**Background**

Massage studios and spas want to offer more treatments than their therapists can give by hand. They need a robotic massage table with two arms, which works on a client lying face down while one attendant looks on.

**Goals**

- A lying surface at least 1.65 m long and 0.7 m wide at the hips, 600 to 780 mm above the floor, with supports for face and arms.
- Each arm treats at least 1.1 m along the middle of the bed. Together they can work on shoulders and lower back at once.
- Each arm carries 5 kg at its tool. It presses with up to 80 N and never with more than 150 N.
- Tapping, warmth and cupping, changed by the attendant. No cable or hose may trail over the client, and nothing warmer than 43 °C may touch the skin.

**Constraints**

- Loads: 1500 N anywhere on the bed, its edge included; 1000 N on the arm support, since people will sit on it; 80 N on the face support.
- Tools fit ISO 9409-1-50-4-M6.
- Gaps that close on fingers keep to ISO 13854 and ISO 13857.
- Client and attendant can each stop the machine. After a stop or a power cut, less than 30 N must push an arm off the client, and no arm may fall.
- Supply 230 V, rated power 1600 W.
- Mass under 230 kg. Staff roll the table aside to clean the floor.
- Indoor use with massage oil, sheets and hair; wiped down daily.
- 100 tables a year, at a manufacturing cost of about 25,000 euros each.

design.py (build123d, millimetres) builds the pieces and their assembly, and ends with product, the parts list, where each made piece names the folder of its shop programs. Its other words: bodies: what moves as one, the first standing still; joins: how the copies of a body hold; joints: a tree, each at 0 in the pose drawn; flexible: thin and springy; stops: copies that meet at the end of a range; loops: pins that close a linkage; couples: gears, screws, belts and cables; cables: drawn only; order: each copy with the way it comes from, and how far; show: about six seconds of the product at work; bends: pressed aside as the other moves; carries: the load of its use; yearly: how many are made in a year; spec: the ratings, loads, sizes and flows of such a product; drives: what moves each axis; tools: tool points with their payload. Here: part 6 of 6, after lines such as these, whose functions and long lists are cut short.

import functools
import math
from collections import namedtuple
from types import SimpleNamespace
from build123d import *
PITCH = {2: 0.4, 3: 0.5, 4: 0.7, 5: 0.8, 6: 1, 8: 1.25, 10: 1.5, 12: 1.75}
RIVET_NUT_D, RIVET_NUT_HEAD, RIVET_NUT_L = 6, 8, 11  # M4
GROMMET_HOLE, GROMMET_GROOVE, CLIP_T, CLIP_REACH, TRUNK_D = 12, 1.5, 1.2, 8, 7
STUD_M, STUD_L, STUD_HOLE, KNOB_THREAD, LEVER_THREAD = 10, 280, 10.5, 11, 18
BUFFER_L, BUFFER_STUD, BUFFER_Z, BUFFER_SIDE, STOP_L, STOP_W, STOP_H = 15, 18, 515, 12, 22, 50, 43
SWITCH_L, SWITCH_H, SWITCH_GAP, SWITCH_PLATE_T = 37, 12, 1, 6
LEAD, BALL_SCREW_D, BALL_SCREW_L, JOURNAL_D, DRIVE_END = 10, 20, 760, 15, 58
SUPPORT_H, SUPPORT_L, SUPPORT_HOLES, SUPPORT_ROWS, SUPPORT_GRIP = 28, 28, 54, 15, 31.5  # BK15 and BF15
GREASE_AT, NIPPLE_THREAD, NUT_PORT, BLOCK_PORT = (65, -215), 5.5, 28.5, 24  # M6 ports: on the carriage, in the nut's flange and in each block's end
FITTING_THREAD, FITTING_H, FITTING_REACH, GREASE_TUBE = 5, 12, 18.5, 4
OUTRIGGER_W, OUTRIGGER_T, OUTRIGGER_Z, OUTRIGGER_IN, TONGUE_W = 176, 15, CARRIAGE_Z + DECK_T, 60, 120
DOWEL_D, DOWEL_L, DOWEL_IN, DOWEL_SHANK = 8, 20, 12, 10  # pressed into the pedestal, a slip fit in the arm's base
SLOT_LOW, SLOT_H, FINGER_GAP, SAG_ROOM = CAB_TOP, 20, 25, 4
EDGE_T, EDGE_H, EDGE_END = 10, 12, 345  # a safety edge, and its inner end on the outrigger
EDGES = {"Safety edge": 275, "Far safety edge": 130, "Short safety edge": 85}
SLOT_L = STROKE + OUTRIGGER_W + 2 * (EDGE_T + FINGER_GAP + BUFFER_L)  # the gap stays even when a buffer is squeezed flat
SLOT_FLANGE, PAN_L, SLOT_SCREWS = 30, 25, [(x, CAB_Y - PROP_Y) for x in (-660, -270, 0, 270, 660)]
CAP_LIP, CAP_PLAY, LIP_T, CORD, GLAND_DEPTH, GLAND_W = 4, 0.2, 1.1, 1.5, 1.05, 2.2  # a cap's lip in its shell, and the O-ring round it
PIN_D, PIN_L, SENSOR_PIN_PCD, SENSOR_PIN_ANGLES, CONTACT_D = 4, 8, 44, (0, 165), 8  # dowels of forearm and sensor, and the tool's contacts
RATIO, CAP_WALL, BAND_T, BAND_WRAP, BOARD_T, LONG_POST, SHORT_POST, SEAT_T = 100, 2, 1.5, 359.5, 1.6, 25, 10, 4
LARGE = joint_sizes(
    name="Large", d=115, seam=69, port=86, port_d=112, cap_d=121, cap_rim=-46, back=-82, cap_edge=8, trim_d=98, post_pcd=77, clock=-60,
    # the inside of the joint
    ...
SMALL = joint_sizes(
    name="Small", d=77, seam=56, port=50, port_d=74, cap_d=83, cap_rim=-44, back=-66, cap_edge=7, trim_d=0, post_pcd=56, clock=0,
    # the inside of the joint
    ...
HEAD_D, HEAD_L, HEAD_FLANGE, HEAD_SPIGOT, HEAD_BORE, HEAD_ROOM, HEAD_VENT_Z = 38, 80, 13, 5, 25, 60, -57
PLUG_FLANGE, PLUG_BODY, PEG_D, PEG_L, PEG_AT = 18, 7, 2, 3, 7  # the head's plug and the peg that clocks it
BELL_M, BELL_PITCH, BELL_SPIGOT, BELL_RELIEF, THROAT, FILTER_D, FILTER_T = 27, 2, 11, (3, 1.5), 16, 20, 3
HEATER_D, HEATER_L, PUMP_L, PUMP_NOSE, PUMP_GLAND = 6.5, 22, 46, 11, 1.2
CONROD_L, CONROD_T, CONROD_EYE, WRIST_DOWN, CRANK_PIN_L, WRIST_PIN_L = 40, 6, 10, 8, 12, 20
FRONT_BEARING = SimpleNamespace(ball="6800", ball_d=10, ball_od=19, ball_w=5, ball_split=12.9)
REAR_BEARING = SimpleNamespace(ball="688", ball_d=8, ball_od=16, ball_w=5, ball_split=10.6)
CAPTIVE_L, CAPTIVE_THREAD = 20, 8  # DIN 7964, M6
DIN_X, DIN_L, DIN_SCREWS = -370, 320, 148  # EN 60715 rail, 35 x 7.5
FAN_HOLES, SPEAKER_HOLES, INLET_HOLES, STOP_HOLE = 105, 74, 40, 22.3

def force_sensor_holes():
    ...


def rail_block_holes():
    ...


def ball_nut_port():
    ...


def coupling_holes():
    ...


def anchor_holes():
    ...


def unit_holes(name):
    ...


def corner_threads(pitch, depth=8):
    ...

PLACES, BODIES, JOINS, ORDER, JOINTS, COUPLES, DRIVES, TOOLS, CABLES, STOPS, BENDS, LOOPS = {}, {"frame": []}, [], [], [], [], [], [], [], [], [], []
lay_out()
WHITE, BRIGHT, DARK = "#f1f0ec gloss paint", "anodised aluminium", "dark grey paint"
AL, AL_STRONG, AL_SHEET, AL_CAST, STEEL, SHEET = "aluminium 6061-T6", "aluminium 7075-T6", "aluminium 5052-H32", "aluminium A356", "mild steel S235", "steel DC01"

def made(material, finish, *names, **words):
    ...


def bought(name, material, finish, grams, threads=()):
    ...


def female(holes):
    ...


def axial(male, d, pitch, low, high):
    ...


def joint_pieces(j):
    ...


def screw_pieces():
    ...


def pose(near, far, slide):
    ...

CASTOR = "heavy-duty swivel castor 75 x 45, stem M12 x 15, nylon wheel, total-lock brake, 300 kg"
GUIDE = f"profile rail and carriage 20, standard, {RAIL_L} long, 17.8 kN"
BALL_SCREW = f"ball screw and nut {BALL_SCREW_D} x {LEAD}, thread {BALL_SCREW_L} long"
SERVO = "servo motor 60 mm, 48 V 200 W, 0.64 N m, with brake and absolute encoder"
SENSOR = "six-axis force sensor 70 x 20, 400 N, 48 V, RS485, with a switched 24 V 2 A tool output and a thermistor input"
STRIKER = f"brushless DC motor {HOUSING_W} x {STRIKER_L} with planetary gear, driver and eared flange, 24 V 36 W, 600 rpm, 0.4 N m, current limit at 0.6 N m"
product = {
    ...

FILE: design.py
    "pieces": {
        **joint_pieces(LARGE), **joint_pieces(SMALL), **screw_pieces(),
        **made(STEEL, WHITE, "Top beam", "Low beam", "Leg", "Cross tie", "Slide tie", "End tie", "Bed post", "Bed prop", "Foot plate", "Rail seat", "Support pad", "Strip lug", "Bracket seat"),
        **made("structural steel S355", WHITE, "Bed bearer"), **made("aluminium 6063-T6", WHITE, "Near keel"),
        **made(AL_SHEET, WHITE, "Near outrigger", "Far outrigger", "Keel cheek", "Keel belly", "Service panel", "Control panel", "Near slot guard", "Far slot guard", "Pendant holder"),
        **made(SHEET, WHITE, "Head shell", "Foot shell", "End plate", "Sill", "Top strip", "Chain trough", "Coupling guard", "Outrigger tray", "Spare tray", "Head rack"),
        **made(AL_SHEET, "aluminium", "Electrics tray", "Partition"),
        **made(AL, DARK, "Spare arm"), **made(STEEL, DARK, "Hanger plate", "Hanger post", "Shelf beam", "Shelf arm", "Shelf leg", "Shelf foot"),
        **made(AL, "aluminium", "Carriage", "Nut bracket", "Motor plate", "Stop block", "Socket block"),
        **made(AL, WHITE, "Pedestal", "Arm base", "Upper arm tube", "Forearm tube", "Forearm end"),
        **made(AL_CAST, WHITE, "Elbow"),
        **made(AL, BRIGHT, "Collar", "Sensor adapter", "Tool flange", "Cradle barrel", "Cradle rod", "Cradle finger", "Cradle tie", "Pulse body", "Crank housing", "Heat dome"),
        **made(AL, BRIGHT, "Head body", threads=axial(False, BELL_M, BELL_PITCH, -HEAD_L, BELL_SPIGOT + 1.5 * BELL_PITCH - HEAD_L)),
        **made("stainless steel 304", "stainless steel", "Cupping bell", threads=axial(True, BELL_M, BELL_PITCH, BELL_RELIEF[0] - HEAD_L, BELL_SPIGOT - HEAD_L)),
        **made("phenolic laminate", "brown plastic", "Heat spacer"), **made("steel C45", "blackened steel", "Pulse crank"), **made("phosphor bronze", "bronze", "Pulse rod"),
        **made("silicone", "light grey rubber", "Pulse pad"), **made("acetal (POM)", "white plastic", "Pulse ram"),
        **made(AL_SHEET, BRIGHT, "Cradle arm", "Cradle plate", "Cradle web"),
        **made("ABS", "#c4c7cd metallic paint", "Cap trim"),
        **made("PA12", "#f1f0ec plastic", "Pedestal lid"), **made("PA12", "black plastic", "Cable duct"),
        **made(AL_SHEET, "aluminium", "Switch plate"),
        **made("plywood", "birch", "Bed board", "Bed deck", "Shelf board"), **made("pine", "pine", "Near bed rail", "Far bed rail", "Bed rib"),
        **made("foam", "#e6dfc4 foam", "Bed foam", "Shelf foam"),
        **made("leather", "#efeee9 gloss plastic", "Bed cover", "Shelf cover"),  # polyurethane leather
        **made("foam", "#efeee9 gloss plastic", "Pillow", "Face cushion"),  # integral skin
        "Long standoff": bought("male-female hexagon standoff M3 x 25 + 10, 5.5 across flats", "brass", "nickel", 5, axial(True, 3, 0.5, -10, 0) + axial(False, 3, 0.5, LONG_POST - 6, LONG_POST)),
        "Short standoff": bought("male-female hexagon standoff M3 x 10 + 6, 5.5 across flats", "brass", "nickel", 2, axial(True, 3, 0.5, -6, 0) + axial(False, 3, 0.5, SHORT_POST - 6, SHORT_POST)),
        "Set screw": {"bought": "ISO4026 M4x8"},
        "Wood screw": {"bought": "WOOD 4x16"},
        "Pan screw": {"bought": f"TAPPING 3.5x{PAN_L}"},
        "Crank set screw": {"bought": "ISO4026 M3x4"},
        **{f"{end} crank bearing {race}": {"bought": f"BEARING {b.ball}"} for end, b in (("Front", FRONT_BEARING), ("Rear", REAR_BEARING)) for race in ("inner", "outer")},
        "Crank pin": bought(f"hardened dowel pin {PIN_D} m6 x {CRANK_PIN_L}, steel, ISO 8734", "hardened steel", "ground steel", 1.2),
        "Wrist pin": bought(f"hardened dowel pin {PIN_D} m6 x {WRIST_PIN_L}, steel, ISO 8734", "hardened steel", "ground steel", 2),
        "Grease nipple": bought("grease nipple M6, DIN 71412 C, 90 degrees", "zinc steel", "zinc steel", 8.3, axial(True, 6, PITCH[6], -NIPPLE_THREAD, 0)),
        "Grease elbow": bought(f"push-in elbow for grease lines M6, {GREASE_TUBE} mm tube, swivelling", "brass", "nickel", 12, axial(True, 6, PITCH[6], -FITTING_THREAD, 0)),
        "Release link": bought("zero-ohm link 1206, 2 A", "tinned copper on ceramic", "black plastic", 0.01),
        "Board washer": {"bought": "ISO7089 M6"},
        "Link dowel": {"bought": f"ISO2338 {PIN_D}x{PIN_L}"},
        "Head dowel": {"bought": "ISO2338 6x12"},
        "Nut M3": {"bought": "ISO4032 M3"},
        "Nut M4": {"bought": "ISO4032 M4"},
        "Base dowel": {"bought": f"ISO2338 {DOWEL_D}x{DOWEL_L}"},
        "Base diamond pin": bought(f"shouldered diamond locating pin {DOWEL_D}, press-fit shank {DOWEL_SHANK} long", "hardened steel", "ground steel", 7.2),
        "Sensor diamond pin": bought(f"shouldered diamond locating pin {PIN_D}, press-fit shank {PIN_L // 2} long", "hardened steel", "ground steel", 0.8),
        "Switch nut": {"bought": "ISO4035 M8x1"},
        "Clamp stud": {"bought": f"ROD M{STUD_M}x{STUD_L}"},
        "Lever washer": {"bought": f"ISO7089 M{STUD_M}"},
        "Clamp lever": bought("tapped clamping lever M10, lever 92 mm, zinc", "zinc die casting", "black paint", 149, axial(False, STUD_M, PITCH[STUD_M], 0, LEVER_THREAD)),
        "Friction washer": bought("friction lining washer 10.5 x 32 x 1, friction 0.4", "phenolic laminate", "black plastic", 1.3),
        "Rivet nut": bought("blind rivet nut M4, countersunk head, sheet 1.5-3.5, steel", "zinc steel", "zinc steel", 1.2, axial(False, 4, PITCH[4], -RIVET_NUT_L, -RIVET_NUT_L / 2)),
        "Earth stud": bought("weld stud M4 x 10, ISO 13918 PT, steel 4.8, copper plated", STEEL, "copper", 0.9, axial(True, 4, PITCH[4], 2, 10)),
        "Panel earth stud": bought("earthing weld stud M4 x 10 with wide flange 11, aluminium AlMg3", AL_SHEET, "aluminium", 0.55, axial(True, 4, PITCH[4], 2, 10)),
        "Captive screw": bought("captive socket screw DIN 7964 M6 x 20, thread 8", "stainless steel", "stainless steel", 6, axial(True, 6, PITCH[6], -CAPTIVE_L, CAPTIVE_THREAD - CAPTIVE_L)),
        "Grommet": {**bought("quick-fit rubber grommet for a 12 mm hole, 12 x 8, 1.5 mm panel", "rubber", "black rubber", 0.9), "flexible": True},
        "Cable clip": bought(f"nylon P-clip {TRUNK_D} mm, 10 wide, M4, black", "pa6", "black plastic", 0.7),
        "Partition grommet": {**bought("quick-fit rubber grommet for a 12 mm hole, 12 x 8, 1 mm panel", "rubber", "black rubber", 0.8), "flexible": True},
        "Slot brush": {**bought(f"self-adhesive strip brush, nylon bristles {SLOT_H} mm, cut to {SLOT_L}", "pa6", "light grey plastic", 50), "flexible": True},
        **{name: bought(f"miniature safety edge {EDGE_H} x {EDGE_T}, {length} long, self-adhesive, trips at 20 N, 24 V, 8k2 loop", "rubber EPDM", "#ecebe7 rubber", round(0.12 * length))
           for name, length in EDGES.items()},
        "Inlet boot": bought("insulating boot for a power entry module 27 x 47", "rubber", "black rubber", 10),
        "Rod washer": {"bought": "ISO7089 M16", "finish": "stainless steel"},
        "Tee nut": bought("tee nut M6 x 12, four prongs, steel", "mild steel", "zinc steel", 4.4, axial(False, 6, 1, -10.7, 1.3)),
        "Knob": bought("knurled knob 38, blind thread M10", "stainless steel", "stainless steel", 110, axial(False, STUD_M, PITCH[STUD_M], 0, KNOB_THREAD + 1.5)),
        "Lock nut": bought("bearing lock nut M15 x 1", "steel", "blackened steel", 15, axial(False, JOURNAL_D, 1, 0, 8)),
        "Panel nut": bought("panel nut M22 x 1.5", "pa6", "grey plastic", 4, axial(False, 22, 1.5, 0, 5)),
        "Earth tag": bought("earth tag M4, two tabs", "brass", "tin", 1),
        "Force sensor": bought(SENSOR, "aluminium", "#a9a7a2 anodised aluminium", 190, female(force_sensor_holes())),
        "Tool contact": bought(SENSOR, "gold-plated brass in epoxy", "black plastic", 1),
        "Castor head": bought(CASTOR, "zinc steel", "zinc steel", 110, axial(True, 12, 1.75, 0, 15)),
        "Castor fork": bought(CASTOR, "steel", "black paint", 320),
        "Castor wheel": bought(CASTOR, "pa6", "black plastic", 190),
        "Rail": bought(GUIDE, "bearing steel", "ground steel", 2310),
        "Rail block": bought(GUIDE, "bearing steel", "ground steel", 300, female(rail_block_holes())),
        "Ball screw": bought(BALL_SCREW, "bearing steel", "bright steel", 1820, axial(True, JOURNAL_D, 1, -40, -SUPPORT_L)),
        "Ball nut": bought(BALL_SCREW, "bearing steel", "grey steel", 340, female(ball_nut_port())),
        "Fixed support": bought("fixed bearing unit BK15", "steel", "blackened steel", 480),
        "Fixed support bearing": bought("fixed bearing unit BK15", "bearing steel", "bright steel", 70),
        "Floating support": bought("floating bearing unit BF15", "steel", "blackened steel", 380),
        "Floating support bearing": bought("floating bearing unit BF15", "bearing steel", "bright steel", 35),
        "Coupling": bought("jaw coupling 30 x 35, bores 14 and 12, 7 N m", "aluminium", "aluminium", 50, female(coupling_holes())),
        "Servo": bought(SERVO, "aluminium", "black paint", 1200),
        "Servo shaft": bought(SERVO, "steel", "bright steel", 140),
        "Buffer": bought("rubber buffer 20 x 15, stud M6 x 18", "rubber", "black rubber", 11, axial(True, 6, 1, -BUFFER_STUD, 0)),
        "Proximity switch": bought("inductive proximity sensor M8 x 1, 24 V, range 2 mm", "brass", "nickel", 12, axial(True, 8, 1, -SWITCH_L, 0)),
        "Chain anchor": bought("drag chain end bracket with two keyed 48 V 30 A plugs of 12 poles", "pa6", "black plastic", 70, female(anchor_holes())),
        "Arm connector": bought("circular connector M20 with angled plug, 7 poles, 48 V 30 A", "brass", "nickel", 70, axial(True, 20, 1.5, 0, OUTRIGGER_T + 6)),
        "Drive supply": bought("enclosed power supply 48 V 600 W, 12.5 A, 25 A for 5 s, 225 x 124 x 41, with terminal cover", "aluminium", "aluminium", 980, female(unit_holes("Drive supply"))),
        "Control supply": bought("enclosed power supply 24 V 200 W, 8.8 A, 215 x 115 x 30, with terminal cover", "aluminium", "aluminium", 660, female(unit_holes("Control supply"))),
        "Slide drive": bought("servo drive 48 V, phase current 6 A, 18 A peak, with brake output and braking resistor", "aluminium", "blue paint", 450, female(unit_holes("Slide drive"))),
        "Arm controller": bought("compact arm controller 30 to 60 V DC, 30 A, RS485, with bus current limit, braking resistor and separate 24 V logic feed", "aluminium", "dark grey paint", 1100, female(unit_holes("Arm controller"))),
        "Host computer": bought("industrial computer 24 V 90 W with audio", "aluminium", "black paint", 2400, female(unit_holes("Host computer"))),
        "Slide supply": bought("enclosed power supply 48 V 200 W, 4.4 A, 8.8 A for 5 s, 215 x 115 x 30, with terminal cover", "aluminium", "aluminium", 660, female(unit_holes("Slide supply"))),
        "Release pack": bought("DC back-up supply, 24 V in, isolated 48 V 2 A out for 10 min, with NiMH cells, charger, fuse and two-pole output relay", "aluminium", "grey paint", 550, female(unit_holes("Release pack"))),
        "DIN rail": bought(f"DIN rail 35 x 7.5, {DIN_L} long", "zinc steel", "zinc steel", 110),
        "Breaker": bought("circuit breaker, two poles, 230 V 10 A, rail clip", "pa6", "light grey plastic", 200),
        "Safety relay": bought("two-channel safety relay 24 V 3 W, with inputs for 8k2 safety edges, rail clip", "pa6", "yellow plastic", 180),
        "Contactor": bought("contactor, four poles, 48 V DC 32 A a pole, coil 24 V 4 W, rail clip", "pa6", "grey plastic", 330),
        "Terminal block": bought("terminal block, 12 ways, 400 V 24 A, rail clip", "pa6", "grey plastic", 110),
        "Mains inlet": bought("power entry module IEC 60320 C14, two-pole switch, fuse 10 A, holes 40 apart", "pa6", "black plastic", 30),
        "Fan": bought("axial fan 120 x 120 x 25, 24 V 4 W, 135 m3/h", "pbt, glass-filled", "black plastic", 170, female(corner_threads(FAN_HOLES, 13))),
        "Speaker": bought("speaker 88 mm, 8 ohm 10 W", "steel", "black paint", 260, female(corner_threads(SPEAKER_HOLES))),
        "Touch panel": bought("hand-held touch panel 10.1 inch, 24 V 8 W, with emergency stop, hold-to-run button and coiled lead", "glass and ABS", "black plastic", 850),
        "Hand stop": bought("hand-held emergency stop, 2 NC, with hold-to-run button and coiled lead", "pa6", "red plastic", 120),
        "Release button": bought("barrel push button 22 mm, momentary, 1 NO, with leads", "pa6", "blue plastic", 35, axial(True, 22, 1.5, -13, 0)),
        "Stop button": bought("emergency stop button 22 mm, 40 mm head, twist release, 2 NC", "pa6", "red plastic", 56, axial(True, 22, 1.5, -13, 0)),

        "Camera socket": bought("USB 3 panel socket M22 for the depth camera", "pa6", "black plastic", 18, axial(True, 22, 1.5, -26, 0)),
        "Hand socket": bought("keyed panel socket M22 with plug, 12 poles, 24 V 2 A", "pa6", "black plastic", 20, axial(True, 22, 1.5, -26, 0)),
        "Head plug": bought(f"keyed spring-pin connector {CONTACT_D} mm, flange {PLUG_FLANGE} with locating peg, four poles, 24 V 2 A", "gold-plated brass in epoxy", "black plastic", 2),
        "Heater": bought("self-limiting PTC heating cartridge 6.5 x 22, 24 V 10 W, 45 C, with thermistor, thermostat of 40 +/- 3 C and thermal fuse", "stainless steel", "stainless steel", 4),
        "Striker": bought(STRIKER, "steel", "nickel", 160),
        "Striker shaft": bought(STRIKER, "steel", "bright steel", 11),
        "Vacuum pump": bought(f"micro diaphragm vacuum pump {HEAD_BORE} x {PUMP_L}, 24 V 3 W, 1.5 l/min, 35 kPa at most, vents when off", "pbt", "black plastic", 45),
        "Pump seal": bought(f"O-ring 13 x {CORD}, NBR, stretched on", "rubber NBR", "black rubber", 0.1),
        "Cup filter": bought(f"oil-repellent filter disc {FILTER_D} x {FILTER_T}, sintered polyethylene, 10 micron, for one use", "HDPE", "white plastic", 0.5),
    },
    "bodies": BODIES,
    "joins": JOINS,
    "joints": JOINTS,
    "stops": STOPS,
    "loops": LOOPS,
    "bends": BENDS,
    "couples": COUPLES,
    "drives": DRIVES,
    "tools": TOOLS,
    # Rails
    #   230 V 10 A: fused inlet > breaker > terminal block > the four supplies, all under the partition; earth goes to the foot shell's stud, and on to the tray's, the terminal block and each panel's.
    #   48 V 12.5 A, 25 A for 5 s, one for each arm: drive supply > its own pole of contactors 1 and 2 (32 A) > arm controller, chain plug and pedestal connector (30 A) > drive boards.
    #   48 V 4.4 A, 8.8 A for 5 s: slide supply > the contactors' third pole > slide drive. Its 1000 N at 100 mm/s take about 300 W, or 6 A.
    #   24 V 8.8 A: control supply > host computer (which feeds touch panel, speaker and camera socket), the arm controllers' logic, safety relay, fan and release pack.
    #   48 V 2 A, isolated and backed by cells: release pack > its two-pole relay, which the release buttons work > yellow leads > chain plugs > each harness's release pair > the two base brakes (0.2 A).
    #   24 V 2 A at each tool: force sensor > tool contact > head plug > striker, heater or vacuum pump.
    # Each arm controller sends 48 V, ground and RS485 through the drag chain to the connector in its pedestal, and on from drive board to drive board to the force sensor.
    # A drive board feeds its motor (large 8 A, limited to 14 A; small 3 A, limited to 5.5 A) and Hall sensors by the red lead and its brake by the blue one; both encoder readers stand on it.
    # Those are phase currents, which circulate in the bridges; the bus carries only the power. All six motors at peak torque and standing take about 410 W (9 A),
    # lifting 5 kg at full reach and 1 m/s about 470 W (10 A), and the three large joints together at rated torque and speed 1100 W (23 A). The controller slows the path at 25 A.
    # The slide drive feeds the servo and its brake, and reads its encoder, by the two orange cables; it also reads both proximity switches.
    # Four stop buttons (the client's hand stop, the touch panel's, one over the arm shelf, one at the foot) and the outriggers' seven safety edges, whose four pairs run in the harnesses,
    # open the safety relay. It drops both contactors: the drives lose 48 V, every brake closes, heater, striker and pump stop, and the cup vents.
    # Each chain plug carries 48 V, ground, RS485, the release pair, two safety edge pairs and the screen; a blue lead takes the edge pairs on to the safety relay.
    # After a stop or a power cut, holding a release button (on hand stop, touch panel or head shell) lifts the two base brakes from the release pack.
    # The release pair meets only those coils, through diodes: it needs no controller, bus or processor, and the motors' rail stays dead.
    # About 20 N then swing an arm off the client, while all its other joints stay braked so that no part of it can fall.
    # The depth camera hangs over the table, apart from it, and plugs into the camera socket
    "cables": CABLES,
    "order": ORDER,
    "show": [
        {"move": pose((0, -7, -103, 20, 90, 0), (0, 13, 111, -34, -90, 45), 0), "seconds": 1.5},
        {"move": pose((8, -10, -108, 28, 80, 90), (-8, 18, 114, -42, -100, -45), 0), "seconds": 0.8},
        {"move": pose((-10, -14, -103, 27, 100, -90), (10, 14, 119, -43, -80, 135), -160), "seconds": 1.6},
        {"move": pose((10, -8, -110, 28, 80, 90), (-10, 20, 111, -41, -100, -45), -320), "seconds": 1.6},
        {"move": pose((0, 0, -100, 10, 90, 0), (0, 5, 108, -23, -90, 45), -320), "seconds": 0.8},
    ],
    "carries": [{"on": ["Bed cover-1"], "newtons": 1500}, {"on": ["Face cushion-1"], "newtons": 80}, {"on": ["Shelf cover-1"], "newtons": 1000}],
    "spec": {"grams": 183000,
             "volts": 230, "watts": 1600, "mates": [["Tool flange-1", "PCD 50"], ["Tool flange-2", "PCD 50"]]},
}
